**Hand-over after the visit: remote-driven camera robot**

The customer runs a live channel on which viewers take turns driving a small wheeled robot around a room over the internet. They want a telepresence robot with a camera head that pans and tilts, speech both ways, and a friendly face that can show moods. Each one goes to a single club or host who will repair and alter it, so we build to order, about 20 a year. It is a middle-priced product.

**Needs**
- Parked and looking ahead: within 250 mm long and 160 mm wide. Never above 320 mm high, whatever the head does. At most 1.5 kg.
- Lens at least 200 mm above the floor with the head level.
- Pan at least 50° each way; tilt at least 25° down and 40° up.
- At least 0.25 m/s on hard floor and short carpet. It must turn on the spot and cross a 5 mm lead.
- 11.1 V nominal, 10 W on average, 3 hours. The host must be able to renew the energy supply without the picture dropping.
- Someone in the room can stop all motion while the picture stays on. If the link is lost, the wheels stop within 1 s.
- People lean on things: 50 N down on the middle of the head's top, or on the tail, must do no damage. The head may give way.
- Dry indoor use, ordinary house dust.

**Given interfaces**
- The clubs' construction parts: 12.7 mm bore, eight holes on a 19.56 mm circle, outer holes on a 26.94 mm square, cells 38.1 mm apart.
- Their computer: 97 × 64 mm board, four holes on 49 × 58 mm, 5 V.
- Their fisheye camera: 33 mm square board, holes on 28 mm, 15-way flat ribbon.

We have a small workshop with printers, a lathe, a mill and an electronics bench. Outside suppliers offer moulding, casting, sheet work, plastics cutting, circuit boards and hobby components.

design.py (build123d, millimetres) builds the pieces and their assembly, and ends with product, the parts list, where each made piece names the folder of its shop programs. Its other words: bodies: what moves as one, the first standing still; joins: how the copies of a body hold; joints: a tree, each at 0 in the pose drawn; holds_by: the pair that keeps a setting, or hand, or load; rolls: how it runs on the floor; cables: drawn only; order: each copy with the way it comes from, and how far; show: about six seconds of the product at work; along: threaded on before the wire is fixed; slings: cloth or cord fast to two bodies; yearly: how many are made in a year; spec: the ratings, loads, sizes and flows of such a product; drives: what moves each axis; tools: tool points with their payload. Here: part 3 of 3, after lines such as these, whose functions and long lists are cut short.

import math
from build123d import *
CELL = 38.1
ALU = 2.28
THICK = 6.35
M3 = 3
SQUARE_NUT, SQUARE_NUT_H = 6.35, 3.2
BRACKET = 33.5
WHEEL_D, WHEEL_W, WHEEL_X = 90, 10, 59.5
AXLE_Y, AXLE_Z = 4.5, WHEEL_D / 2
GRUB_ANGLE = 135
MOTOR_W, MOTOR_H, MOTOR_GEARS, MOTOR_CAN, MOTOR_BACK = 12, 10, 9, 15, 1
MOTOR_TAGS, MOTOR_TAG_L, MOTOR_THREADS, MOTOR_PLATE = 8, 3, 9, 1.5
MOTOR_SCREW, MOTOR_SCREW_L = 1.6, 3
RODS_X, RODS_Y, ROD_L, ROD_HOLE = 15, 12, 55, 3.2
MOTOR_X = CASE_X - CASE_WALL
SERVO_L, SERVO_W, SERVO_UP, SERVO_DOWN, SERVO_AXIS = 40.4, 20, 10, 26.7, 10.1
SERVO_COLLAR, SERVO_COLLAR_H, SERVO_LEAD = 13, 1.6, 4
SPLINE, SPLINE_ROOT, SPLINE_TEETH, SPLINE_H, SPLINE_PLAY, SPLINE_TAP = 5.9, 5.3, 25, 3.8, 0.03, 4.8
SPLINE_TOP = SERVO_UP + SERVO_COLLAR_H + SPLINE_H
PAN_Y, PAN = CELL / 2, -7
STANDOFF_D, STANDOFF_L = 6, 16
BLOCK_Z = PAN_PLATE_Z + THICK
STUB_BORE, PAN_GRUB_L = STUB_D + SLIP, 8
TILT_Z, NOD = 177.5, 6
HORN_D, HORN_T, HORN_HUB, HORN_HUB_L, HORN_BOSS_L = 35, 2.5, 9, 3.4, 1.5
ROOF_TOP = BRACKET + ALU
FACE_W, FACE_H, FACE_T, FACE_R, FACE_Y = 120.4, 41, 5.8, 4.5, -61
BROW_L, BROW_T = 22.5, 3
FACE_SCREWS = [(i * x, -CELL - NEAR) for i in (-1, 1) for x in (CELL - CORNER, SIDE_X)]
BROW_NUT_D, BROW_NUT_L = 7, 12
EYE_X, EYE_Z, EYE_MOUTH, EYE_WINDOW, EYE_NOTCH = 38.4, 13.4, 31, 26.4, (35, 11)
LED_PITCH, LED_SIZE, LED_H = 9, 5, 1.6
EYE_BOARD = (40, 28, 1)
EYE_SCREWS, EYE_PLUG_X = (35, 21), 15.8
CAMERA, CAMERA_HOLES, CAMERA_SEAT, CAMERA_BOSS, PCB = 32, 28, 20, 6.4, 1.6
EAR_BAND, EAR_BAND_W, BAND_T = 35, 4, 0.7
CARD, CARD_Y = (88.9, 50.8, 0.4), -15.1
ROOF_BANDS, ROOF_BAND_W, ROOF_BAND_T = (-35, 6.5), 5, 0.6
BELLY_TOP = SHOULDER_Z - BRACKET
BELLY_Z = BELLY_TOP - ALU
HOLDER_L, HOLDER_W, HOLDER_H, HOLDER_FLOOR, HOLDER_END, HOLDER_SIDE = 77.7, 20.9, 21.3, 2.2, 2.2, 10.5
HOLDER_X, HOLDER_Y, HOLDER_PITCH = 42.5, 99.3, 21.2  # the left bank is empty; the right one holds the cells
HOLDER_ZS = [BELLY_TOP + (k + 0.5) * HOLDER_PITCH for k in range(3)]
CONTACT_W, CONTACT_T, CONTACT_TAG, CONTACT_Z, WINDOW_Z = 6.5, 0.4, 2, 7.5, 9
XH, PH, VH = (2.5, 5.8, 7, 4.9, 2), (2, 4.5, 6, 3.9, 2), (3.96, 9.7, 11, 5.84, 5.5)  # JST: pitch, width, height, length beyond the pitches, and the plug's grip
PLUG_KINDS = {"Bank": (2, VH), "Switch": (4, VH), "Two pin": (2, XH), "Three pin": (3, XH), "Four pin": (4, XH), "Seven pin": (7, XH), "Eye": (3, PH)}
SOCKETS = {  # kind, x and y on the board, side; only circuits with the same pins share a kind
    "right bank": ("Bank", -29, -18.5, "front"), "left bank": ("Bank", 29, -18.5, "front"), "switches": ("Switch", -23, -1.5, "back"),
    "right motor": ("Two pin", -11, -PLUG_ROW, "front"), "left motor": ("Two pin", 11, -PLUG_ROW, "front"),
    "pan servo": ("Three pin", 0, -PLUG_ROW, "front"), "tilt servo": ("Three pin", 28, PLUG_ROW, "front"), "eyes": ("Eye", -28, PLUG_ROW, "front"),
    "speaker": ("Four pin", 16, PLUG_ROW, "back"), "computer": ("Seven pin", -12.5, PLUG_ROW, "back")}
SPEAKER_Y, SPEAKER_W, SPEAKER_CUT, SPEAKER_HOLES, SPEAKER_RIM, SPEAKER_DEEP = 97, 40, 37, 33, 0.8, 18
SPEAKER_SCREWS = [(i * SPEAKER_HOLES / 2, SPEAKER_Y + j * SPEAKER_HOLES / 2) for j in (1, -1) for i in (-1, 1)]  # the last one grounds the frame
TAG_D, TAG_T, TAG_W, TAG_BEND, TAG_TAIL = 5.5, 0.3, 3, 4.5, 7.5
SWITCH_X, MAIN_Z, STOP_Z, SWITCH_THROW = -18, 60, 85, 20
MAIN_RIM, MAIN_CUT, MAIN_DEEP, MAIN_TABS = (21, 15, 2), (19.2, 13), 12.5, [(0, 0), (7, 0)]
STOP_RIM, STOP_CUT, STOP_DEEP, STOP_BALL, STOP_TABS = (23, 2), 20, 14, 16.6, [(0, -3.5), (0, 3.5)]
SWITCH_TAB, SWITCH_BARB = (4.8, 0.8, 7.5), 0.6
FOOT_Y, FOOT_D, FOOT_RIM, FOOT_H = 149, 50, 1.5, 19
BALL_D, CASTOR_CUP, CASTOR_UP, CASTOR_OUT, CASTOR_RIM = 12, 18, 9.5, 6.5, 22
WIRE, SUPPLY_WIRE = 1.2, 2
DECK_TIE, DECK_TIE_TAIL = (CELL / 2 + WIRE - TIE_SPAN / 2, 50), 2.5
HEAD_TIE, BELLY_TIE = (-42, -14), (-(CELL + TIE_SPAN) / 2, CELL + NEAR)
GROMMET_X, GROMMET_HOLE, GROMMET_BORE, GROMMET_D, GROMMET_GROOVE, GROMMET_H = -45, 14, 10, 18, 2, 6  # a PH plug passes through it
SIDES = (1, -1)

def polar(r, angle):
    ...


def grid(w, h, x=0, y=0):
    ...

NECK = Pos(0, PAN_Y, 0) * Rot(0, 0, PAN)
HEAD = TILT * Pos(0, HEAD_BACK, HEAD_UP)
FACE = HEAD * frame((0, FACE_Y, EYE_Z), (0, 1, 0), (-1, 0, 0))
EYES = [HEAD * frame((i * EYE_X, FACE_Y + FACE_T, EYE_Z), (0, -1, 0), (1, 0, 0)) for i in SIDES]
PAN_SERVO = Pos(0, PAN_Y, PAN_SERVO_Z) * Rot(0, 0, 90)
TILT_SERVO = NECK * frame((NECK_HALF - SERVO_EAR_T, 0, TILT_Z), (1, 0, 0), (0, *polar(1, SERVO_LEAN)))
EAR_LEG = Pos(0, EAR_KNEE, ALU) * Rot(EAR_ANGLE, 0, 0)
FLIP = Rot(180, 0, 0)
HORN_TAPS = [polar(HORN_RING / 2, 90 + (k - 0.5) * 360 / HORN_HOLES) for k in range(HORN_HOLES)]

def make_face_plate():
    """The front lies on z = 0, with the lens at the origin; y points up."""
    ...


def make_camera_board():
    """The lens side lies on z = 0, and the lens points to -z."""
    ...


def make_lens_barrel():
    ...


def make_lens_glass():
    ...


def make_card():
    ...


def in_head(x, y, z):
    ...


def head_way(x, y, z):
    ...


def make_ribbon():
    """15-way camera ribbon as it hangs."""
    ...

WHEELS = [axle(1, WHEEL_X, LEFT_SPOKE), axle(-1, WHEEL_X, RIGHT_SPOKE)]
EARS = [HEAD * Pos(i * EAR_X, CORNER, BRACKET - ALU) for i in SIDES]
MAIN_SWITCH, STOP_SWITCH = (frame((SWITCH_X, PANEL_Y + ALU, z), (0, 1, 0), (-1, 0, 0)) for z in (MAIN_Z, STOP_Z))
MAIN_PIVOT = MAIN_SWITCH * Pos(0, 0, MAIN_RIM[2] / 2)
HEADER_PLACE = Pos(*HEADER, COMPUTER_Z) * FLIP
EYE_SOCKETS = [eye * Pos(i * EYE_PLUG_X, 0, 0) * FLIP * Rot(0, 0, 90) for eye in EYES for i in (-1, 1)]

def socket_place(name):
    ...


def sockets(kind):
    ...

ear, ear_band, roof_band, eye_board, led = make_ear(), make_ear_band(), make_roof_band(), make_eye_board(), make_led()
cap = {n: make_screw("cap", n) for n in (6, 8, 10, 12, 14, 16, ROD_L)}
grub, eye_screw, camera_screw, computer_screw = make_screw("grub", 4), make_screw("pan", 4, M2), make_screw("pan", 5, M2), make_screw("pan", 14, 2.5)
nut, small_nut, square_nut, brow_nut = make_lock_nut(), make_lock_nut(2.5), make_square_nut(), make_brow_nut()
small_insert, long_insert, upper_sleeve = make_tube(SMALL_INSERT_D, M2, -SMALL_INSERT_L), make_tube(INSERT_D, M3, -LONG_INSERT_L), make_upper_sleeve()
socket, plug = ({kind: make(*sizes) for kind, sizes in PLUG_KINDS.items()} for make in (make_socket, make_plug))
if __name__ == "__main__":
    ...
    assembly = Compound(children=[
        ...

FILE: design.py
        EARS[1] * EAR_LEG * Pos(0, EAR_BAND, -ALU / 2) * ear_band,  # Yellow band-1
        HEAD * Pos(0, CARD_Y, ROOF_TOP) * make_card(),  # Card-1
        *[HEAD * Pos(0, y, BRACKET) * roof_band for y in ROOF_BANDS],  # Roof band
        FACE * make_face_plate(),  # Face plate-1
        *[HEAD * Pos(x, y, ROOF_TOP) * cap[12] for x, y in FACE_SCREWS],  # Face screw
        *[HEAD * Pos(x, y, BRACKET - BROW_T) * brow_nut for x, y in FACE_SCREWS],  # Brow nut
        *[place * Pos(x, y, EYE_BOARD[2]) * FLIP * small_insert for place in EYES for x, y in grid(*EYE_SCREWS)],  # Face insert
        *[FACE * Pos(x, y, CAMERA_SEAT) * small_insert for x, y in grid(CAMERA_HOLES, CAMERA_HOLES)],  # Face insert
        *[place * eye_board for place in EYES],  # Eye board
        *[place * Pos(i * LED_PITCH, j * LED_PITCH, EYE_BOARD[2]) * led for place in EYES for i in (-1, 0, 1) for j in (-1, 0, 1)],  # Eye LED
        *[place * Pos(x, y, 0) * FLIP * eye_screw for place in EYES for x, y in grid(*EYE_SCREWS)],  # Eye screw
        *[place * socket["Eye"] for place in EYE_SOCKETS + sockets("Eye")],  # Eye socket
        *[place * plug["Eye"] for place in [EYE_SOCKETS[k] for k in (0, 2, 3)] + sockets("Eye")],  # Eye plug
        FACE * Pos(0, 0, CAMERA_SEAT) * make_camera_board(),  # Camera-1
        FACE * Pos(0, 0, CAMERA_SEAT) * make_lens_barrel(),  # Lens barrel-1
        FACE * Pos(0, 0, CAMERA_SEAT) * make_lens_glass(),  # Lens glass-1
        *[FACE * Pos(x, y, CAMERA_SEAT + PCB) * camera_screw for x, y in grid(CAMERA_HOLES, CAMERA_HOLES)],  # Camera screw
        make_ribbon(),  # Ribbon-1
    ])


def copies(name, first, last=None):
    """Copies of a piece: the first so many, or those from first to last."""
    return [f"{name}-{k}" for k in (range(1, first + 1) if last is None else range(first, last + 1))]


def made(name, material, finish, **more):
    return {name: {"folder": name.lower().replace(" ", "_"), "material": material, "finish": finish, **more}}


def bought(names, what, finish="zinc steel", **more):
    return {name: {"bought": what, "finish": finish, **more} for name in names.split(", ")}


def thread(top, bottom, x=0, y=0, d=M3, pitch=0.5, male=False):
    return {"male": male, "d": d, "pitch": pitch, "from": [x, y, top], "to": [x, y, bottom]}


def put(names, way, travel=30, **more):
    return {"put": [names] if isinstance(names, str) else names, "from": list(way), "travel": travel, **more}


def first(*names):
    return {"put": list(names)}


def group(name, *steps):
    return {"group": name, "steps": list(steps)}


UP, DOWN, FRONT, BACK, LEFT, RIGHT = (0, 0, 1), (0, 0, -1), (0, -1, 0), (0, 1, 0), (1, 0, 0), (-1, 0, 0)
HEAD_TOP, HEAD_UNDER, HEAD_REAR = head_way(0, 0, 1), head_way(0, 0, -1), head_way(0, 1, 0)
NECK_LEFT, NECK_RIGHT = head_way(1, 0, 0), head_way(-1, 0, 0)


def shoulder_steps(k):
    """Builds a shoulder with its motor: 1 is the left one, 2 the right."""
    outward, inward = (LEFT, RIGHT) if k == 1 else (RIGHT, LEFT)
    two, four = (2 * k - 1, 2 * k), (4 * k - 3, 4 * k)
    return [
        group(f"saddle {k}", first(f"Saddle-{k}"), put(copies("Hanger insert", *four), UP)),
        group(f"drive {k}", first(f"Motor case-{k}"), put(copies("Lid insert", *two), inward), put(copies("Saddle insert", *two), UP),
              put([f"Gear motor-{k}", f"Motor shaft-{k}"], inward, 45), put(copies("Motor screw", *two), outward), put(f"Motor lid-{k}", inward), put(copies("Lid screw", *two), inward),
              put(f"@saddle {k}", UP), put(copies("Saddle screw", *two), UP)),
        group(f"pad {k}", first(f"Motor pad-{k}"), put(copies("Hanger sleeve", *four), UP)),
        group(f"brackets {k}", first(f"Shoulder plate-{k}"), put(f"Bracket-{3 * k}", DOWN), put(copies("Lower bracket screw", *two), UP),
              put(copies("Bracket", 3 * k - 2, 3 * k - 1), UP), put(copies("Shoulder screw", *four), DOWN, 45)),
        group(f"shoulder {k}", first(f"@drive {k}"), put(f"@pad {k}", UP), put(f"@brackets {k}", UP, 45), put(copies("Upper sleeve", *four), UP, 40), put(copies("Hanger screw", *four), UP, 65))]


def wheel_steps(k):
    outward, inward = (LEFT, RIGHT) if k == 1 else (RIGHT, LEFT)
    two = (2 * k - 1, 2 * k)
    radial = (WHEELS[k - 1] * Pos(*polar(1, GRUB_ANGLE), 0)).position - WHEELS[k - 1].position
    return [
        group(f"wheel {k}", first(f"Wheel-{k}"), put(f"Tyre-{k}", outward), put(f"Hub-{k}", inward), put(copies("Drive screw", *two), inward),
              put(copies("Wheel screw", *two), inward), put(copies("Wheel nut", *two), outward)),
        put(f"@wheel {k}", outward), put(f"Hub set screw-{k}", radial, 10)]


def eye_steps(k):
    return group(f"eye {k}", first(f"Eye board-{k}"), put(copies("Eye LED", 9 * k - 8, 9 * k), -HEAD_REAR), put(copies("Eye socket", 2 * k - 1, 2 * k), HEAD_REAR))


ORDER = [
    first("Belly plate-1"),
    put("Speaker-1", DOWN), put(copies("Speaker screw", 4), DOWN), put("Ground tag-1", UP), put(copies("Speaker nut", 4), UP),
    group("tail leg", first("Tail leg-1"), put(copies("Leg insert", 2), UP), put(["Castor cup-1", "Castor ball-1"], DOWN)),
    put("@tail leg", DOWN), put(copies("Leg screw", 2), UP),
    put(copies("Skid", 2), DOWN), put(copies("Skid screw", 2), UP),  # the cell holders cover these screws
    put(copies("Post", 4), UP), put(copies("Post screw", 4), DOWN),
    *[put([f"Cell holder-{k}", f"Holder contacts-{k}"], LEFT if k < 4 else RIGHT) for k in range(1, 7)],
    put(copies("Holder screw", 6), LEFT), put(copies("Holder screw", 7, 12), RIGHT),
    group("control", first("Control board-1"), put([*copies("Bank socket", 2), *copies("Two pin socket", 2), *copies("Three pin socket", 2), "Eye socket-5", "Microphone-1"], FRONT),
          put(["Switch socket-1", "Four pin socket-1", "Seven pin socket-1"], BACK)),
    put("@control", FRONT, 60), put(copies("Board screw", 4), FRONT),
    group("switches", first("Switch panel-1"), put(["Switch-1", "Switch lever-1"], BACK), put(["Stop switch-1", "Stop lever-1"], BACK)),
    put("@switches", BACK), put(copies("Panel screw", 2), BACK),
    # Each plug goes in after the part that carries its lead, while the tail is still open from above. The eyes' and the computer's leads have a plug at each end.
    put(["Switch plug-1", "Four pin plug-1", "Seven pin plug-1"], BACK, 15), put([*copies("Bank plug", 2), "Eye plug-4"], FRONT, 15), {"put": ["Cable tie-1"], "in_place": "tied"},
    *shoulder_steps(1), put("@shoulder 1", UP, 80), *shoulder_steps(2), put("@shoulder 2", UP, 80), put(copies("Belly screw", 4), DOWN),
    put(copies("Two pin plug", 2), FRONT, 10),
    group("block", first("Bearing block-1"), put(["Pan bearing outer ring-1", "Pan bearing inner ring-1"], UP), put(["Pan bearing outer ring-2", "Pan bearing inner ring-2"], DOWN),
          put("Pan shaft-1", UP), put("Pan circlip-1", DOWN), put("Servo shaft-1", DOWN), put("Pan set screw-1", NECK.y_axis.direction, 15)),
    group("pan", first("Pan plate-1"), put(copies("Block insert", 4), UP), put(copies("Deck plate", 2), DOWN), put(copies("Pan plate screw", 4), DOWN), put(copies("Pan plate nut", 4), UP),
          put(copies("Servo standoff", 4), DOWN), put(copies("Front standoff screw", 2), UP), put(copies("Rear standoff screw", 2), UP),
          put("@block", UP), put(copies("Block screw", 4), UP),
          put(["Servo case-1", "Servo output-1"], DOWN), put(copies("Servo washer", 4), DOWN, 40), put(copies("Pan servo screw", 4), DOWN, 40)),
    put("@pan", UP, 60), put(copies("Deck screw", 6), UP), put("Three pin plug-1", FRONT, 10),
    put("Neck floor-1", UP), put(copies("Flange screw", 4), UP),
    group("servo side", first("Servo side-1"), put(["Servo case-2", "Servo output-2"], NECK_RIGHT), put(copies("Tilt servo screw", 4), NECK_LEFT),
          put(copies("Servo washer", 5, 8), NECK_RIGHT, 35), put(copies("Tilt servo nut", 4), NECK_RIGHT, 35)),
    put("@servo side", NECK_LEFT, 50), put("Side screw-1", NECK_LEFT), put("Three pin plug-2", FRONT, 10), {"put": ["Deck tie-1"], "in_place": "tied"},
    group("pivot side", first("Pivot side-1"), put("Pivot-1", NECK_RIGHT), put("Pivot screw-1", NECK_LEFT)),
    put("@pivot side", NECK_RIGHT), put("Side screw-2", NECK_RIGHT),
    # The top slides in from the back, under the deck. No lead is tied to it, and it comes out the same way for service.
    group("computer", first("Computer-1", "Computer shield-1", "Computer chips-1"), put("Seven pin socket-2", DOWN), put("Ribbon tape-1", UP)),
    group("top", first("Top plate-1"), put("Foam pad-1", UP), put(copies("Computer spacer", 4), UP), put("@computer", UP), put(copies("Computer screw", 4), UP), put(copies("Computer nut", 4), DOWN)),
    put("@top", BACK, 130), put(copies("Rail", 2), UP), put(copies("Rail screw", 4), UP), put("Seven pin plug-2", DOWN, 10),
    group("horn cheek", first("Horn cheek-1"), put("Servo horn-1", NECK_RIGHT), put(copies("Horn screw", 2), NECK_LEFT)),
    put("@horn cheek", NECK_LEFT), put("Spline washer-1", NECK_LEFT), put("Spline screw-1", NECK_LEFT),
    group("bearing cheek", first("Bearing cheek-1"), put(["Tilt bearing outer ring-1", "Tilt bearing inner ring-1"], NECK_RIGHT)),
    put("@bearing cheek", NECK_RIGHT), put("Bearing washer-1", NECK_RIGHT), put("Bearing screw-1", NECK_RIGHT),
    put("Platform-1", HEAD_TOP),
    group("head frame", first("Head floor-1"), put("Grommet-1", HEAD_TOP), put("Ribbon tape-2", HEAD_TOP), put(copies("Bracket", 7, 8), HEAD_TOP), put(copies("Head floor screw", 4), HEAD_UNDER)),
    put("@head frame", HEAD_TOP), put(copies("Cheek washer", 4), HEAD_TOP), put(copies("Cheek screw", 4), HEAD_TOP),
    {"put": ["Cable tie-2"], "in_place": "tied"},  # after the free plug of the eyes' lead has come up through the grommet
    eye_steps(1), eye_steps(2),
    group("face", first("Face plate-1"), put(copies("Face insert", 12), HEAD_REAR), put("@eye 1", HEAD_REAR), put("@eye 2", HEAD_REAR), put(copies("Eye screw", 8), HEAD_REAR),
          put(["Camera-1", "Lens barrel-1", "Lens glass-1"], HEAD_REAR), put(copies("Camera screw", 4), HEAD_REAR)),
    group("roof", first("Roof-1"), put(copies("Ear", 2), HEAD_UNDER, 45), put(copies("Ear screw", 4), HEAD_TOP), put(copies("Ear nut", 4), HEAD_UNDER),
          put("@face", HEAD_UNDER), put(copies("Face screw", 4), HEAD_TOP), put(copies("Brow nut", 4), HEAD_UNDER, 35), put(["Eye plug-1", "Eye plug-3"], HEAD_REAR, 10), put("Card-1", HEAD_TOP),
          {"put": copies("Roof band", 2), "in_place": "wound"}, {"put": ["Blue band-1", "Yellow band-1"], "in_place": "wound"}),
    put("@roof", HEAD_TOP, 50), put(copies("Roof screw", 4), HEAD_TOP), put("Eye plug-2", HEAD_REAR, 10),
    # The ribbon is latched in the camera just before the roof goes down, and in the computer from above, behind the pan plate
    {"put": ["Ribbon-1"], "in_place": "threaded"},
    *wheel_steps(1), *wheel_steps(2),
    put(copies("Cell", 3), RIGHT), {"put": ["Cell strap-1"], "in_place": "threaded"},
]

RED, BROWN, YELLOW, BLUE, GREEN, VIOLET, GREY, DARK = "#c0202a", "#5a3020", "#d8a820", "#3a62b0", "#1f7a62", "#8a72a8", "#8c8c90", "#18181a"


def lead(colours, *stations, d=WIRE):
    """Cores side by side. A station is a body, a point and the step from one core to the next; an end also has its direction."""
    return [{"d": d, "finish": f"{colour} plastic",
             "through": [[body, list(Vector(at) + Vector(step) * (k - (len(colours) - 1) / 2)), *map(list, way)] for body, at, step, *way in stations]}
            for k, colour in enumerate(colours)]


def on_base(step, *points):
    return [("base", point, step) for point in points]


def on_head(step, *points):
    return [("head", in_head(*point), head_way(*step)) for point in points]


def in_plug(body, place, series, pin=0, way=-1):
    """The end of a lead in a plug; way is 1 where the lead starts there."""
    pitch, _, height, _, grip = series
    return body, (place * Pos(pin * pitch, 0, height + grip)).position, place.x_axis.direction * pitch, place.z_axis.direction * way


def into(name, pin=0):
    """The end of a lead in its plug on the control board."""
    return [in_plug("base", socket_place(name), PLUG_KINDS[SOCKETS[name][0]][1], pin)]


def eye_end(x, way):
    """The end of a lead in an eye's plug; pin 1 is the upper one."""
    pitch, _, height, _, grip = PH
    return ("head", in_head(x, FACE_Y + FACE_T + height + grip, EYE_Z), head_way(0, 0, -pitch), head_way(0, way, 0))


def bank_leads(side, name):
    """Three holders in series, and the two wires to the board."""
    x, reach = side * (HOLDER_X + CONTACT_Z), HOLDER_L / 2 + CONTACT_TAG
    front, back, (low, middle, top), none = HOLDER_Y - reach, HOLDER_Y + reach, HOLDER_ZS, (0, 0, 0)
    wires = [
        (RED, ("base", (x, back, low), none, BACK), *on_base(none, (x, back + 8, (low + middle) / 2)), ("base", (x, back, middle), none, FRONT)),
        (RED, ("base", (x, front, middle), none, FRONT), *on_base(none, (x, front - 8, (middle + top) / 2)), ("base", (x, front, top), none, BACK)),
        (RED, ("base", (x, back, top), none, BACK), ("base", (x - side, back + 7.5, top + 7), none, UP), ("base", (side * 47.5, back - 1, top + 14), none, FRONT),
         *on_base(none, (side * 47, 120, 112.5), (side * 48, 92, 115), (side * 47, 63, 112), (side * 47, 50, 102), (side * 47, 43, 84), (side * 42, 36, 68), (side * 29 - 2, 36, 60.5)), *into(name, -0.5)),
        (DARK, ("base", (x, front, low), none, FRONT), *on_base(none, (side * 49, 46, 54), (side * 43, 36, 53), (side * 29 + 2, 36, 55)), *into(name, 0.5))]
    return [cable for colour, *stations in wires for cable in lead([colour], *stations, d=SUPPLY_WIRE)]


def motor_lead(side, name, colours):
    x = side * (MOTOR_X - MOTOR_GEARS - MOTOR_CAN - MOTOR_TAG_L + 0.6)
    return lead(colours, ("base", (x, AXLE_Y, AXLE_Z + 0.9), (0, side * MOTOR_TAGS, 0), UP), ("base", (x - side * 0.5, AXLE_Y - 1, 54), (0, side * 5, 0)), ("base", (side * 15, 1, 61), (0, side * 1.3, 0)),
                ("base", (side * 5, 3, 66), (1, side * 0.8, 0)), *on_base((1.3, 0, 0), (side * 4, 16, 66), (side * 10, 38, 59)), *into(name))


def switch_leads(place, deep, tabs, first_pin):
    """From both tabs of a switch to two pins of the switches' plug."""
    return [cable for k, tab in enumerate(tabs[::-1])
            for cable in lead([RED], ("base", (place * Pos(*tab, -deep - SWITCH_TAB[2])).position, ACROSS, FRONT), *into("switches", first_pin + k), d=SUPPLY_WIRE)]


def twisted(body, angle, start, end, count):
    """Stations on a straight way down, a quarter turn apart."""
    return [(body, Vector(start) + (Vector(end) - Vector(start)) * (k / (count - 1)), (*polar(WIRE, angle + 90 * k), 0)) for k in range(count)]


def through_tie(at, z, step, way):
    return [("base", Vector(*at, z) + Vector(way) * j * 2, step, way) for j in (-1, 1)]


def in_neck(x, y, z):
    return (NECK * Pos(x, y, z)).position


ACROSS = (WIRE + 0.1, 0, 0)
SERVO_CORES, EYE_CORES = (BROWN, RED, YELLOW), (RED, BLUE, DARK)

# Rails: 11.1 V from a bank of three protected cells (either bank, through its pair of 5 A Schottky diodes), 7 A slow fuse in a holder, main switch; 1 A on average.
#   With every load at its peak it gives 4.4 A, and 5.5 A from cells at 9 V. Cells, switches, VH plugs and their 18 AWG wires bear 7 A or more.
#   5 V 3 A: step-down converter U1, for the computer and its camera (1.2 A), both eyes (0.7 A at full white), the controller and the amplifier (0.4 A).
#   6 V 5 A: step-down converter U2 behind the red stop switch, which cuts all four drives. It bears both servos (2 A each) and both wheel motors at stall, 4.8 A.
# Wheel motors (0.4 A at stall): the two bridges of U4, each by a two-core lead from the motor's tags. No encoders and no brakes.
# Pan and tilt servos: ground, 6 V and a pulse from the controller U3, each by its own lead, cut to length and given an XH plug; their potentiometers are inside.
# Eyes: 5 V, data from U3 and ground up the right of the neck to the right eye, and from there to the left eye.
# Camera: the 15-way ribbon to the computer. Microphone: on the control board, biased and read by the computer's headset port.
# Computer: 5 V, serial line (raised to 5 V by U6), sound, microphone, sound return and ground by a seven-core lead with a service loop.
# Speaker: amplifier U5; the fourth pin of its plug grounds the belly plate. Switches: two wires each to one plug.
# Wires are soldered to the tags of holders, motors, switches and speaker, and plugged at the board.
# The tilt servo's lead, the eyes' lead and the ribbon are fast only at their ties and tapes. Between these they hang free, in loops
# that leave 10, 10 and 25 mm to spare at the worst pan and tilt; their points on neck and base only show how they hang
CABLES = [
    *bank_leads(1, "left bank"), *bank_leads(-1, "right bank"),
    *switch_leads(MAIN_SWITCH, MAIN_DEEP, MAIN_TABS, -1.5), *switch_leads(STOP_SWITCH, STOP_DEEP, STOP_TABS, 0.5),
    *motor_lead(1, "left motor", (RED, GREY)), *motor_lead(-1, "right motor", (GREEN, VIOLET)),
    *lead(SERVO_CORES, ("base", (PAN_SERVO * Pos(SERVO_AXIS + 1.5, 0, SERVO_LEAD - SERVO_DOWN)).position, ACROSS, BACK), *on_base(ACROSS, (0, 39, 72), (0, 42, 62)), *into("pan servo")),
    *lead(SERVO_CORES, ("neck", (TILT_SERVO * Pos(SERVO_AXIS + 1.5, 0, SERVO_LEAD - SERVO_DOWN)).position, TILT_SERVO.y_axis.direction * WIRE, TILT_SERVO.x_axis.direction),
          ("neck", in_neck(-9, 19, 187), (0, 0, 1.3)), ("neck", in_neck(-12, 26, 175), (0, 1.2, 0.5)), ("neck", in_neck(-12, 33, 160), (0, 1.3, 0)), ("neck", in_neck(-3, 37, 151), (-0.4, 1.2, 0)),
          ("neck", in_neck(11, 36, 150), (0, 1.3, 0)), ("base", (20, 54, 139), (0, 1.3, 0)), ("base", (20, 56.5, 127), (0, 1.3, -0.3)),
          *through_tie((CELL / 2 + WIRE / 2, DECK_TIE[1]), BLOCK_Z - THICK / 2, (0, 0, -WIRE), FRONT), *on_base((0, 0, -1.3), (22, 36, 116.5)),
          ("base", (24, 24, 113.5), (0.8, 0.5, -0.9)), *on_base(ACROSS, (25, 20.5, 104), (25, 26, 96.5), (26, 42, 96)), *into("tilt servo")),
    *lead(EYE_CORES, eye_end(-EYE_X - EYE_PLUG_X, 1), *on_head((-0.7, 0, -1.1), (-50, -34, 10)),
          *[("head", in_head(HEAD_TIE[0], HEAD_TIE[1] + j * 1.5, WIRE / 2 + 0.1), head_way(-WIRE, 0, 0), HEAD_REAR) for j in (-1, 1)], *on_head((-WIRE, 0, 0), (-43, -3, 4.6), (GROMMET_X, 2, -2)),
          *twisted("neck", 180, (-46, 21, 193), (-52, 14, 166), 5), *twisted("base", 270, (-55, 18, 138), (-55, 21, 112), 5),
          *on_base((0.9, -0.9, 0), (-53, 27, 98)), *on_base((0, -1.3, 0), (-45, 35, 86), (-40, 35, 76), (-32, 35, 73), (-24, 35, 82), (-16, 35, 81)), *on_base((0.9, -0.9, 0), (-14.5, 33, 68)),
          *on_base(ACROSS, (-18, 32, 55), (-20.5, 36, 48)), *through_tie(BELLY_TIE, BELLY_TOP + WIRE / 2 + 0.1, (WIRE, 0, 0), BACK),
          *on_base(ACROSS, (-20, 51, 52), (-19.5, 49, 66), (-23, 43, 83), (-27, 43, 93)), *into("eyes")),
    *lead(EYE_CORES, eye_end(EYE_PLUG_X - EYE_X, 1), *on_head((0, 0, -1.6), (-22, -14, 14), (-10, 11, 15), (20, 13, 15), (35, -3, 15), (30, -24, 14)), eye_end(EYE_X - EYE_PLUG_X, -1)),
    *lead((RED, YELLOW, GREEN, GREY, VIOLET, BROWN, DARK), in_plug("base", HEADER_PLACE, XH, way=1),
          *on_base(ACROSS, (7, 132, 88), (6, 123, 72), (2, 107, 66), (-4, 92, 72), (-10, 85, 88)), *into("computer")),
    *lead((RED, DARK), ("base", (0, SPEAKER_Y - SPEAKER_CUT / 2 + 1.2, BELLY_Z + 9.3), (6, 0, 0), UP), *on_base(ACROSS, (7, 81, 76), (13, 79, 91)), *into("speaker", -1)),
    *lead([GREEN], ("base", (SPEAKER_SCREWS[-1][0] + TAG_BEND, SPEAKER_SCREWS[-1][1], BELLY_TOP + TAG_TAIL), ACROSS, UP), *on_base(ACROSS, (20, 81, 76), (20, 79, 91)), *into("speaker", 1.5)),
]

ALLOY, SHEET_ALLOY, BLACK, BRIGHT, DARK_STEEL = "aluminium 6061-T6", "aluminium 5052-H32", "black plastic", "aluminium", "blackened steel"
SERVO = "hobby servo standard 55 g, metal gears, 25-tooth spline, 6 V 2 A, 1 N m"
GEAR_MOTOR = "micro metal gear motor N20, 6 V, 75 rpm"
HOLDER = "open battery holder 1 x 18650, 77.7 x 20.9 x 21.3, leaf contacts, 3.7 V"
COMPUTER = "single-board computer with wireless LAN and headset port, 5 V 5 W"
CAMERA_UNIT = "camera module with fisheye lens, 3.3 V 0.8 W"
CASTOR = "ball castor 12, press-in 18, steel ball, 8 kg"
SWITCH = "snap-in rocker switch for a 19.2 x 13 cut-out, on-off, SPST, 10 A"
STOP = "snap-in rocker switch for a 20 mm hole, red, on-off, SPST, 10 A"
SERIES = {XH: ("XH", 3, 0.1), PH: ("PH", 2, 0.07), VH: ("VH", 10, 0.35)}  # name, amperes, grams a pin


def wheel_body(k):
    two = (2 * k - 1, 2 * k)
    return [f"{name}-{k}" for name in ("Wheel", "Tyre", "Hub", "Motor shaft", "Hub set screw")] + [c for name in ("Drive screw", "Wheel screw", "Wheel nut") for c in copies(name, *two)]


product = {
    "name": "Telepresence robot",
    "yearly": 20,
    "pieces": {
        **made("Bracket", ALLOY, BRIGHT), **made("Bearing block", ALLOY, BRIGHT), **made("Pan shaft", ALLOY, BRIGHT), **made("Pivot", ALLOY, BRIGHT), **made("Hub", ALLOY, BRIGHT),
        **made("Belly plate", SHEET_ALLOY, BRIGHT), **made("Shoulder plate", SHEET_ALLOY, BRIGHT), **made("Head floor", SHEET_ALLOY, BRIGHT), **made("Ear", SHEET_ALLOY, BRIGHT),
        **made("Switch panel", SHEET_ALLOY, BRIGHT), **made("Deck plate", SHEET_ALLOY, "black paint"),
        **made("Top plate", "ABS", BLACK), **made("Roof", SHEET_ALLOY, "black paint"), **made("Rail", "ABS", BLACK), **made("Motor pad", "ABS", BLACK),
        **made("Pan plate", "ABS", BLACK), **made("Neck floor", "ABS", BLACK), **made("Servo side", "ABS", BLACK), **made("Pivot side", "ABS", BLACK),
        **made("Horn cheek", "ABS", BLACK), **made("Bearing cheek", "ABS", BLACK), **made("Platform", "ABS", BLACK),
        **made("Post", "acetal (POM)", BLACK), **made("Skid", "acetal (POM)", BLACK), **made("Foam pad", "foam", "#e09ab0 plastic"),
        **made("Motor case", "PA12", BLACK), **made("Motor lid", "PA12", BLACK), **made("Saddle", "PA12", BLACK), **made("Wheel", "PA12", BLACK), **made("Tail leg", "PA12", BLACK),
        **made("Face plate", "ASA", "#2b2a28 plastic"), **made("Eye board", "FR4", BLACK), **made("Control board", "FR4", BLACK),
        **bought("Gear motor", GEAR_MOTOR, material="steel", grams=8.5, threads=[thread(0, -MOTOR_PLATE, i * MOTOR_THREADS / 2, d=MOTOR_SCREW, pitch=0.35) for i in SIDES]),
        **bought("Motor shaft", GEAR_MOTOR, "steel", material="steel", grams=1.5),
        **bought("Servo case", SERVO, BLACK, material="pa6, glass-filled", grams=53.8),
        **bought("Servo output", SERVO, "brass", material="brass", grams=1.2, threads=[thread(SPLINE_TOP, SPLINE_TOP - SPLINE_TAP)]),
        **bought("Servo horn", "aluminium servo wheel 35, 25-tooth spline, 8 x M3 on 30", "black paint", material="aluminium", grams=6.4, threads=[thread(0, -HORN_T, x, y) for x, y in HORN_TAPS]),
        **bought("Servo shaft", "servo shaft, 25-tooth spline to 6 mm D shaft, 26 long", "steel", material="steel", grams=6.2),
        **bought("Pan circlip", "shaft circlip DIN 471 10 x 1, groove 9.6 x 1.1", DARK_STEEL, material="spring steel", grams=0.4, flexible=True),
        **bought("Tyre", "silicone tyre 90 x 10, ribbed", "black rubber", material="silicone", grams=10),
        **bought("Castor cup", CASTOR, material="zinc steel", grams=15.8), **bought("Castor ball", CASTOR, "chrome", material="bearing steel", grams=7.1),
        **bought("Pan bearing outer ring, Pan bearing inner ring", "BEARING 6800", "steel"), **bought("Tilt bearing outer ring, Tilt bearing inner ring", "BEARING 685", "steel"),
        **bought("Cell holder", HOLDER, BLACK, material="pa6", grams=7), **bought("Holder contacts", HOLDER, "nickel", material="spring steel", grams=0.6, flexible=True),
        **bought("Cell", "lithium-ion cell 18650, 3.7 V 3 Ah 10 A, with protection circuit and thermistor", "#2f5fa8 plastic", material="steel", grams=47),
        **bought("Cell strap", "hook-and-loop strap 10 x 250", BLACK, material="nylon webbing", grams=1.5, flexible=True),
        **bought("Computer", COMPUTER, "#3d6040 plastic", material="FR4", grams=28), **bought("Computer shield", COMPUTER, "nickel", material="steel", grams=8),
        **bought("Computer chips", COMPUTER, "#38383a plastic", material="epoxy", grams=8),
        **bought("Camera", CAMERA_UNIT, BLACK, material="FR4", grams=5), **bought("Lens barrel", CAMERA_UNIT, "black paint", material="aluminium", grams=10),
        **bought("Lens glass", CAMERA_UNIT, "#1c1822 glass", material="glass", grams=3),
        **bought("Ribbon", "flat flexible camera ribbon cable, 15-way, 1 mm pitch", "white plastic", material="PET", grams=3, flexible=True),
        **bought("Ribbon tape", "double-sided foam tape pad 16 x 8 x 1", BLACK, material="foam", grams=0.05),
        **bought("Cable tie", "cable tie 2.5 x 100, nylon, 80 N", BLACK, material="pa66", grams=0.3, flexible=True),
        **bought("Deck tie", "cable tie 2.5 x 100, nylon, 80 N", "#5a2a80 plastic", material="pa66", grams=0.3, flexible=True),
        **bought("Grommet", "rubber grommet for a 14 mm hole, 14 x 10, 2 mm panel", "black rubber", material="rubber", grams=1.1, flexible=True),
        **bought("Ground tag", "solder tag M3, tail bent up 90 deg", "tinned", material="brass, tinned", grams=0.1),
        **bought("Eye LED", "addressable colour LED WS2812B-V5 5050, 12 mA a colour, 5 V 0.18 W", "white plastic", material="ppa", grams=0.1),
        **bought("Speaker", "loudspeaker 40 x 40 x 18, 4 ohm, 3 W", material="steel", grams=44),
        **bought("Microphone", "electret microphone capsule 6 x 2.2 with pins, 2 V 0.5 mA", BRIGHT, material="aluminium", grams=0.2),
        **bought("Switch", SWITCH, BLACK, material="pa66", grams=3), **bought("Switch lever", SWITCH, BLACK, material="pa66", grams=1),
        **bought("Stop switch", STOP, BLACK, material="pa66", grams=4.1), **bought("Stop lever", STOP, f"{RED} plastic", material="pa66", grams=1.6),
        **{f"{kind} {part}": {"bought": f"JST {SERIES[series][0]} {part}, {pins} pins, {SERIES[series][1]} A", "finish": BLACK if series == PH else "white plastic",
                              "material": "pa66", "grams": round(pins * SERIES[series][2], 1)} for kind, (pins, series) in PLUG_KINDS.items() for part in ("socket", "plug")},
        **bought("Card", "business card 89 x 51", "#a9aaa8 paint", material="card", grams=1.4),
        **bought("Roof band", "rubber band 89 x 5", "#3f9fb5 rubber", material="rubber NR", grams=0.7),
        **bought("Blue band", "rubber band 32 x 4", "#1fa3dc rubber", material="rubber NR", grams=0.25), **bought("Yellow band", "rubber band 32 x 4", "#e3d21c rubber", material="rubber NR", grams=0.25),
        **bought("Motor screw", "countersunk screw M1.6 x 3, cross recess, ISO 7046", material="steel", grams=0.05, threads=[thread(-0.7, -MOTOR_SCREW_L, d=MOTOR_SCREW, pitch=0.35, male=True)]),
        **bought("Lid screw, Saddle screw, Leg screw", "ISO4762 M3x6"),
        **bought("Shoulder screw, Lower bracket screw, Belly screw, Deck screw, Head floor screw, Roof screw, Speaker screw", "ISO4762 M3x8"),
        **bought("Drive screw, Post screw, Ear screw", "ISO4762 M3x10"), **bought("Face screw, Pan plate screw", "ISO4762 M3x12"), **bought("Wheel screw", "ISO4762 M3x14"),
        **bought("Cheek screw", "ISO4762 M3x16"), **bought("Hanger screw", f"ISO4762 M3x{ROD_L}"),
        **bought("Pan servo screw", "ISO7045 M3x8"), **bought("Block screw, Spline screw", "ISO7045 M3x10"), **bought("Front standoff screw", "ISO7045 M3x12"),
        **bought("Computer screw", "ISO7045 M2.5x14"), **bought("Bearing screw", "ISO7380 M3x5"), **bought("Board screw", "ISO7380 M3x8"), **bought("Panel screw", "ISO7380 M3x12"),
        **bought("Flange screw, Pivot screw", "ISO7380 M3x12", DARK_STEEL), **bought("Side screw, Tilt servo screw", "ISO7380 M3x14", DARK_STEEL),
        **bought("Holder screw, Skid screw", "ISO10642 M3x10"), **bought("Horn screw", "ISO10642 M3x10", DARK_STEEL),
        **bought("Rear standoff screw", "ISO10642 M3x12"), **bought("Rail screw", "ISO10642 M3x16", DARK_STEEL),
        **bought("Hub set screw", "ISO4026 M3x4", DARK_STEEL), **bought("Pan set screw", f"ISO4026 M3x{PAN_GRUB_L}", DARK_STEEL),
        **bought("Eye screw", "ISO7045 M2x4"), **bought("Camera screw", "ISO7045 M2x5"),
        **bought("Speaker nut, Ear nut", "ISO10511 M3"), **bought("Tilt servo nut", "ISO10511 M3", DARK_STEEL), **bought("Computer nut", "ISO10511 M2.5"),
        **bought("Wheel nut, Pan plate nut", "square nut M3, 6.35 across flats", material="steel", grams=0.8, threads=[thread(SQUARE_NUT_H, 0)]),
        **bought("Brow nut", "nylon standoff M3 x 12, hexagon collar", "#b8935a plastic", material="pa66", grams=0.5, threads=[thread(0, -BROW_NUT_L)]),
        **bought("Lid insert, Saddle insert, Hanger insert, Leg insert", "INSERT M3x4", "brass"), **bought("Block insert", "INSERT M3x6", "brass"), **bought("Face insert", "INSERT M2x3", "brass"),
        **bought("Hanger sleeve", "aluminium round spacer M3 x 23, plain, outside 4.5", BRIGHT, material="aluminium", grams=0.5),
        **bought("Upper sleeve", "aluminium round spacer M3 x 25.4, plain, outside 4.5, hexagon collar", BRIGHT, material="aluminium", grams=0.6),
        **bought("Servo standoff", "aluminium round spacer M3 x 16, threaded, outside 6", BRIGHT, material="aluminium", grams=0.9, threads=[thread(STANDOFF_L, 0)]),
        **bought("Computer spacer", "round spacer M2.5 x 6, bore 2.7, outside 5, nylon", BLACK, material="pa66", grams=0.1),
        **bought("Spline washer, Bearing washer", "ISO7089 M3"), **bought("Servo washer", "ISO7089 M3", DARK_STEEL),
        **bought("Cheek washer", "split lock washer M3, DIN 127", material="spring steel", grams=0.11),
    },
    "bodies": {
        "base": ["Belly plate-1"],
        "left wheel": wheel_body(1),
        "right wheel": wheel_body(2),
        "tail ball": ["Castor ball-1"],
        "main lever": ["Switch lever-1"],
        "stop lever": ["Stop lever-1"],
        "neck": ["Neck floor-1", "Pan shaft-1", "Pan circlip-1", "Servo shaft-1", "Pan set screw-1", "Servo output-1", *copies("Pan bearing inner ring", 2),
                 "Servo side-1", "Pivot side-1", "Servo case-2", "Pivot-1", "Pivot screw-1",
                 "Tilt bearing inner ring-1", "Bearing washer-1", "Bearing screw-1", *copies("Flange screw", 4), *copies("Side screw", 2),
                 *copies("Tilt servo screw", 4), *copies("Servo washer", 5, 8), *copies("Tilt servo nut", 4)],
        "head": ["Head floor-1", "Servo output-2", "Servo horn-1", "Horn cheek-1", "Spline washer-1", "Spline screw-1", "Bearing cheek-1", "Tilt bearing outer ring-1", "Platform-1", "Roof-1",
                 "Blue band-1", "Yellow band-1", "Card-1", "Face plate-1", "Camera-1", "Lens barrel-1", "Lens glass-1", "Grommet-1", "Cable tie-2", "Ribbon tape-2", *copies("Bracket", 7, 8),
                 *[c for name, count in (("Horn screw", 2), ("Cheek washer", 4), ("Cheek screw", 4), ("Head floor screw", 4), ("Roof screw", 4), ("Ear", 2), ("Ear screw", 4), ("Ear nut", 4), ("Roof band", 2),
                                         ("Face screw", 4), ("Brow nut", 4), ("Face insert", 12), ("Eye board", 2), ("Eye LED", 18), ("Eye screw", 8), ("Eye socket", 4), ("Eye plug", 3), ("Camera screw", 4))
                   for c in copies(name, count)]],
    },
    "joins": [
        # The inserts are knurled, and melted in with a hot iron
        *[[f"{name}-{k}", f"Motor case-{(k + 1) // 2}", "press"] for name in ("Lid insert", "Saddle insert") for k in range(1, 5)],
        *[[f"Hanger insert-{k}", f"Saddle-{(k + 3) // 4}", "press"] for k in range(1, 9)], *[[c, "Face plate-1", "press"] for c in copies("Face insert", 12)],
        *[[c, "Tail leg-1", "press"] for c in copies("Leg insert", 2)], *[[c, "Pan plate-1", "press"] for c in copies("Block insert", 4)],
        *[[f"Hanger sleeve-{k}", f"Motor pad-{(k + 3) // 4}", "press"] for k in range(1, 9)],
        ["Switch-1", "Switch panel-1", "snap"], ["Stop switch-1", "Switch panel-1", "snap"], ["Microphone-1", "Control board-1", "solder"],
        # Holders, camera and computer come as units, and the lens is screwed into its mount
        *[[f"Holder contacts-{k}", f"Cell holder-{k}", "press"] for k in range(1, 7)], ["Lens barrel-1", "Camera-1", "glue"], ["Lens glass-1", "Lens barrel-1", "glue"],
        ["Computer shield-1", "Computer-1", "solder"], ["Computer chips-1", "Computer-1", "solder"],
        ["Castor cup-1", "Tail leg-1", "glue"], ["Foam pad-1", "Top plate-1", "glue"],
        # Each end of the ribbon is held by its socket's latch
        ["Ribbon-1", "Computer chips-1", "press"], ["Ribbon-1", "Camera-1", "press"],
        *[[tape, piece, "glue"] for tape, seat in (("Ribbon tape-1", "Computer-1"), ("Ribbon tape-2", "Head floor-1")) for piece in (seat, "Ribbon-1")],
        # The tyres are stretched on, with a bead in the rim's groove
        *[[f"Tyre-{k}", f"Wheel-{k}", "press"] for k in (1, 2)],
        *[[c, "Bearing block-1", "press"] for c in copies("Pan bearing outer ring", 2)], ["Tilt bearing outer ring-1", "Bearing cheek-1", "press"],
        # A weak retaining compound takes the play out of the inner rings; collar, lip and circlip carry the weight, up and down.
        *[[c, "Pan shaft-1", "glue"] for c in copies("Pan bearing inner ring", 2)], ["Pan circlip-1", "Pan shaft-1", "snap"],
        ["Servo side-1", "Neck floor-1", "glue"],  # ABS cement on edge and tabs takes the tilt servo's torque; the pivot side comes off for service
        *[[f"Cell-{k}", f"Holder contacts-{k + 3}", "clamp"] for k in (1, 2, 3)],
        ["Cell strap-1", "Belly plate-1", "tie"],  # it closes on itself by hook and loop, over the cells
        # The plugs click in by their ribs, and pull out by hand
        *[j for kind in PLUG_KINDS if kind != "Eye" for k in range(1, len(sockets(kind)) + 1)
          for j in ([f"{kind} socket-{k}", "Control board-1", "solder"], [f"{kind} plug-{k}", f"{kind} socket-{k}", "press"])],
        ["Seven pin socket-2", "Computer-1", "solder"], ["Seven pin plug-2", "Seven pin socket-2", "press"], ["Eye socket-5", "Control board-1", "solder"],
        *[[f"Eye plug-{k}", f"Eye socket-{n}", "press"] for k, n in ((1, 1), (2, 3), (3, 4), (4, 5))],
        *[[f"Eye LED-{k}", f"Eye board-{(k + 8) // 9}", "solder"] for k in range(1, 19)],
        *[[f"Eye socket-{k}", f"Eye board-{(k + 1) // 2}", "solder"] for k in range(1, 5)],
        ["Cable tie-1", "Belly plate-1", "tie"], ["Cable tie-2", "Head floor-1", "tie"], ["Deck tie-1", "Pan plate-1", "tie"], ["Grommet-1", "Head floor-1", "snap"],
        *[[band, piece, "tie"] for band in copies("Roof band", 2) for piece in ("Roof-1", "Card-1")], ["Blue band-1", "Ear-1", "tie"], ["Yellow band-1", "Ear-2", "tie"],
        # Screws in ABS threads (sides and cheeks) are drawn to 0.25 N m, a third of what strips them, and those in inserts to 0.4 N m.
    ],
    "joints": [
        # Each hub runs on its gear motor's own shaft: the robot's weight puts 67 N mm on it, and the gearbox is bought for 10 N at 10 mm
        {"name": "left drive", "type": "hinge", "on": "base", "moves": "left wheel", "at": [WHEEL_X, AXLE_Y, AXLE_Z], "axis": LEFT},
        {"name": "right drive", "type": "hinge", "on": "base", "moves": "right wheel", "at": [-WHEEL_X, AXLE_Y, AXLE_Z], "axis": LEFT},
        {"name": "castor", "type": "hinge", "on": "base", "moves": "tail ball", "at": [0, FOOT_Y, BALL_D / 2], "axis": LEFT},  # the ball rolls every way
        # The controller keeps pan to 60 degrees each way, and tilt to 45 up and 30 down, within the servos' 90 each way. The tilt servo is centred 17 degrees up:
        # a hand that overcomes it turns the head until the platform lies on both neck sides, at 64 down or 98 up, short of the servo's own stops.
        {"name": "pan", "type": "hinge", "on": "base", "moves": "neck", "at": [0, PAN_Y, BLOCK_Z + THICK], "axis": UP, "range": [-60 - PAN, 60 - PAN]},
        {"name": "tilt", "type": "hinge", "on": "neck", "moves": "head", "at": [0, PAN_Y, TILT_Z], "axis": NECK_LEFT, "range": [-45 - NOD, 30 - NOD]},
        {"name": "main switch", "type": "hinge", "on": "base", "moves": "main lever", "at": MAIN_PIVOT.position, "axis": UP, "range": [0, SWITCH_THROW], "holds_by": ["Switch lever-1", "Switch-1"]},
        {"name": "stop switch", "type": "hinge", "on": "base", "moves": "stop lever", "at": STOP_SWITCH.position, "axis": LEFT, "range": [0, SWITCH_THROW], "holds_by": ["Stop lever-1", "Stop switch-1"]},
    ],
    "drives": [
        *[{"joint": f"{side} drive", "by": [f"Gear motor-{k}", f"Motor shaft-{k}"], "rated": 0.036, "peak": 0.136, "speed": 450, "brake": False} for k, side in ((1, "left"), (2, "right"))],
        *[{"joint": joint, "by": [f"Servo case-{k}", f"Servo output-{k}"], "rated": 0.33, "peak": 1, "speed": 350, "brake": False} for k, joint in ((1, "pan"), (2, "tilt"))],
    ],
    "tools": [{"on": "Lens barrel-1", "at": in_head(0, FACE_Y, EYE_Z), "payload_kg": 0.03}],
    "rolls": {"along": FRONT, "wheels": [["left drive", "Tyre-1"], ["right drive", "Tyre-2"], ["castor", "Castor ball-1"]]},
    "slings": [["Ribbon-1", "base", "head"]],
    "cables": CABLES,
    "order": ORDER,
    "show": [
        {"light": True, "seconds": 0.4},
        {"move": {"roll": 280}, "seconds": 1.4},
        {"move": {"pan": 50, "tilt": -25}, "seconds": 1},
        {"move": {"pan": -35, "tilt": 18}, "seconds": 1.2},
        {"move": {"pan": 7, "tilt": -30}, "seconds": 0.8},
        {"move": {"roll": 0, "pan": 0, "tilt": 0}, "seconds": 1.4},
    ],
    "spec": {"size": [225, 141, 277], "grams": 1190, "volts": 11.1, "watts": 10, "run_hours": 3,
             "loads": [{"on": "Roof-1", "newtons": 50, "way": DOWN}, {"on": "Computer-1", "newtons": 50, "way": DOWN}]},
}
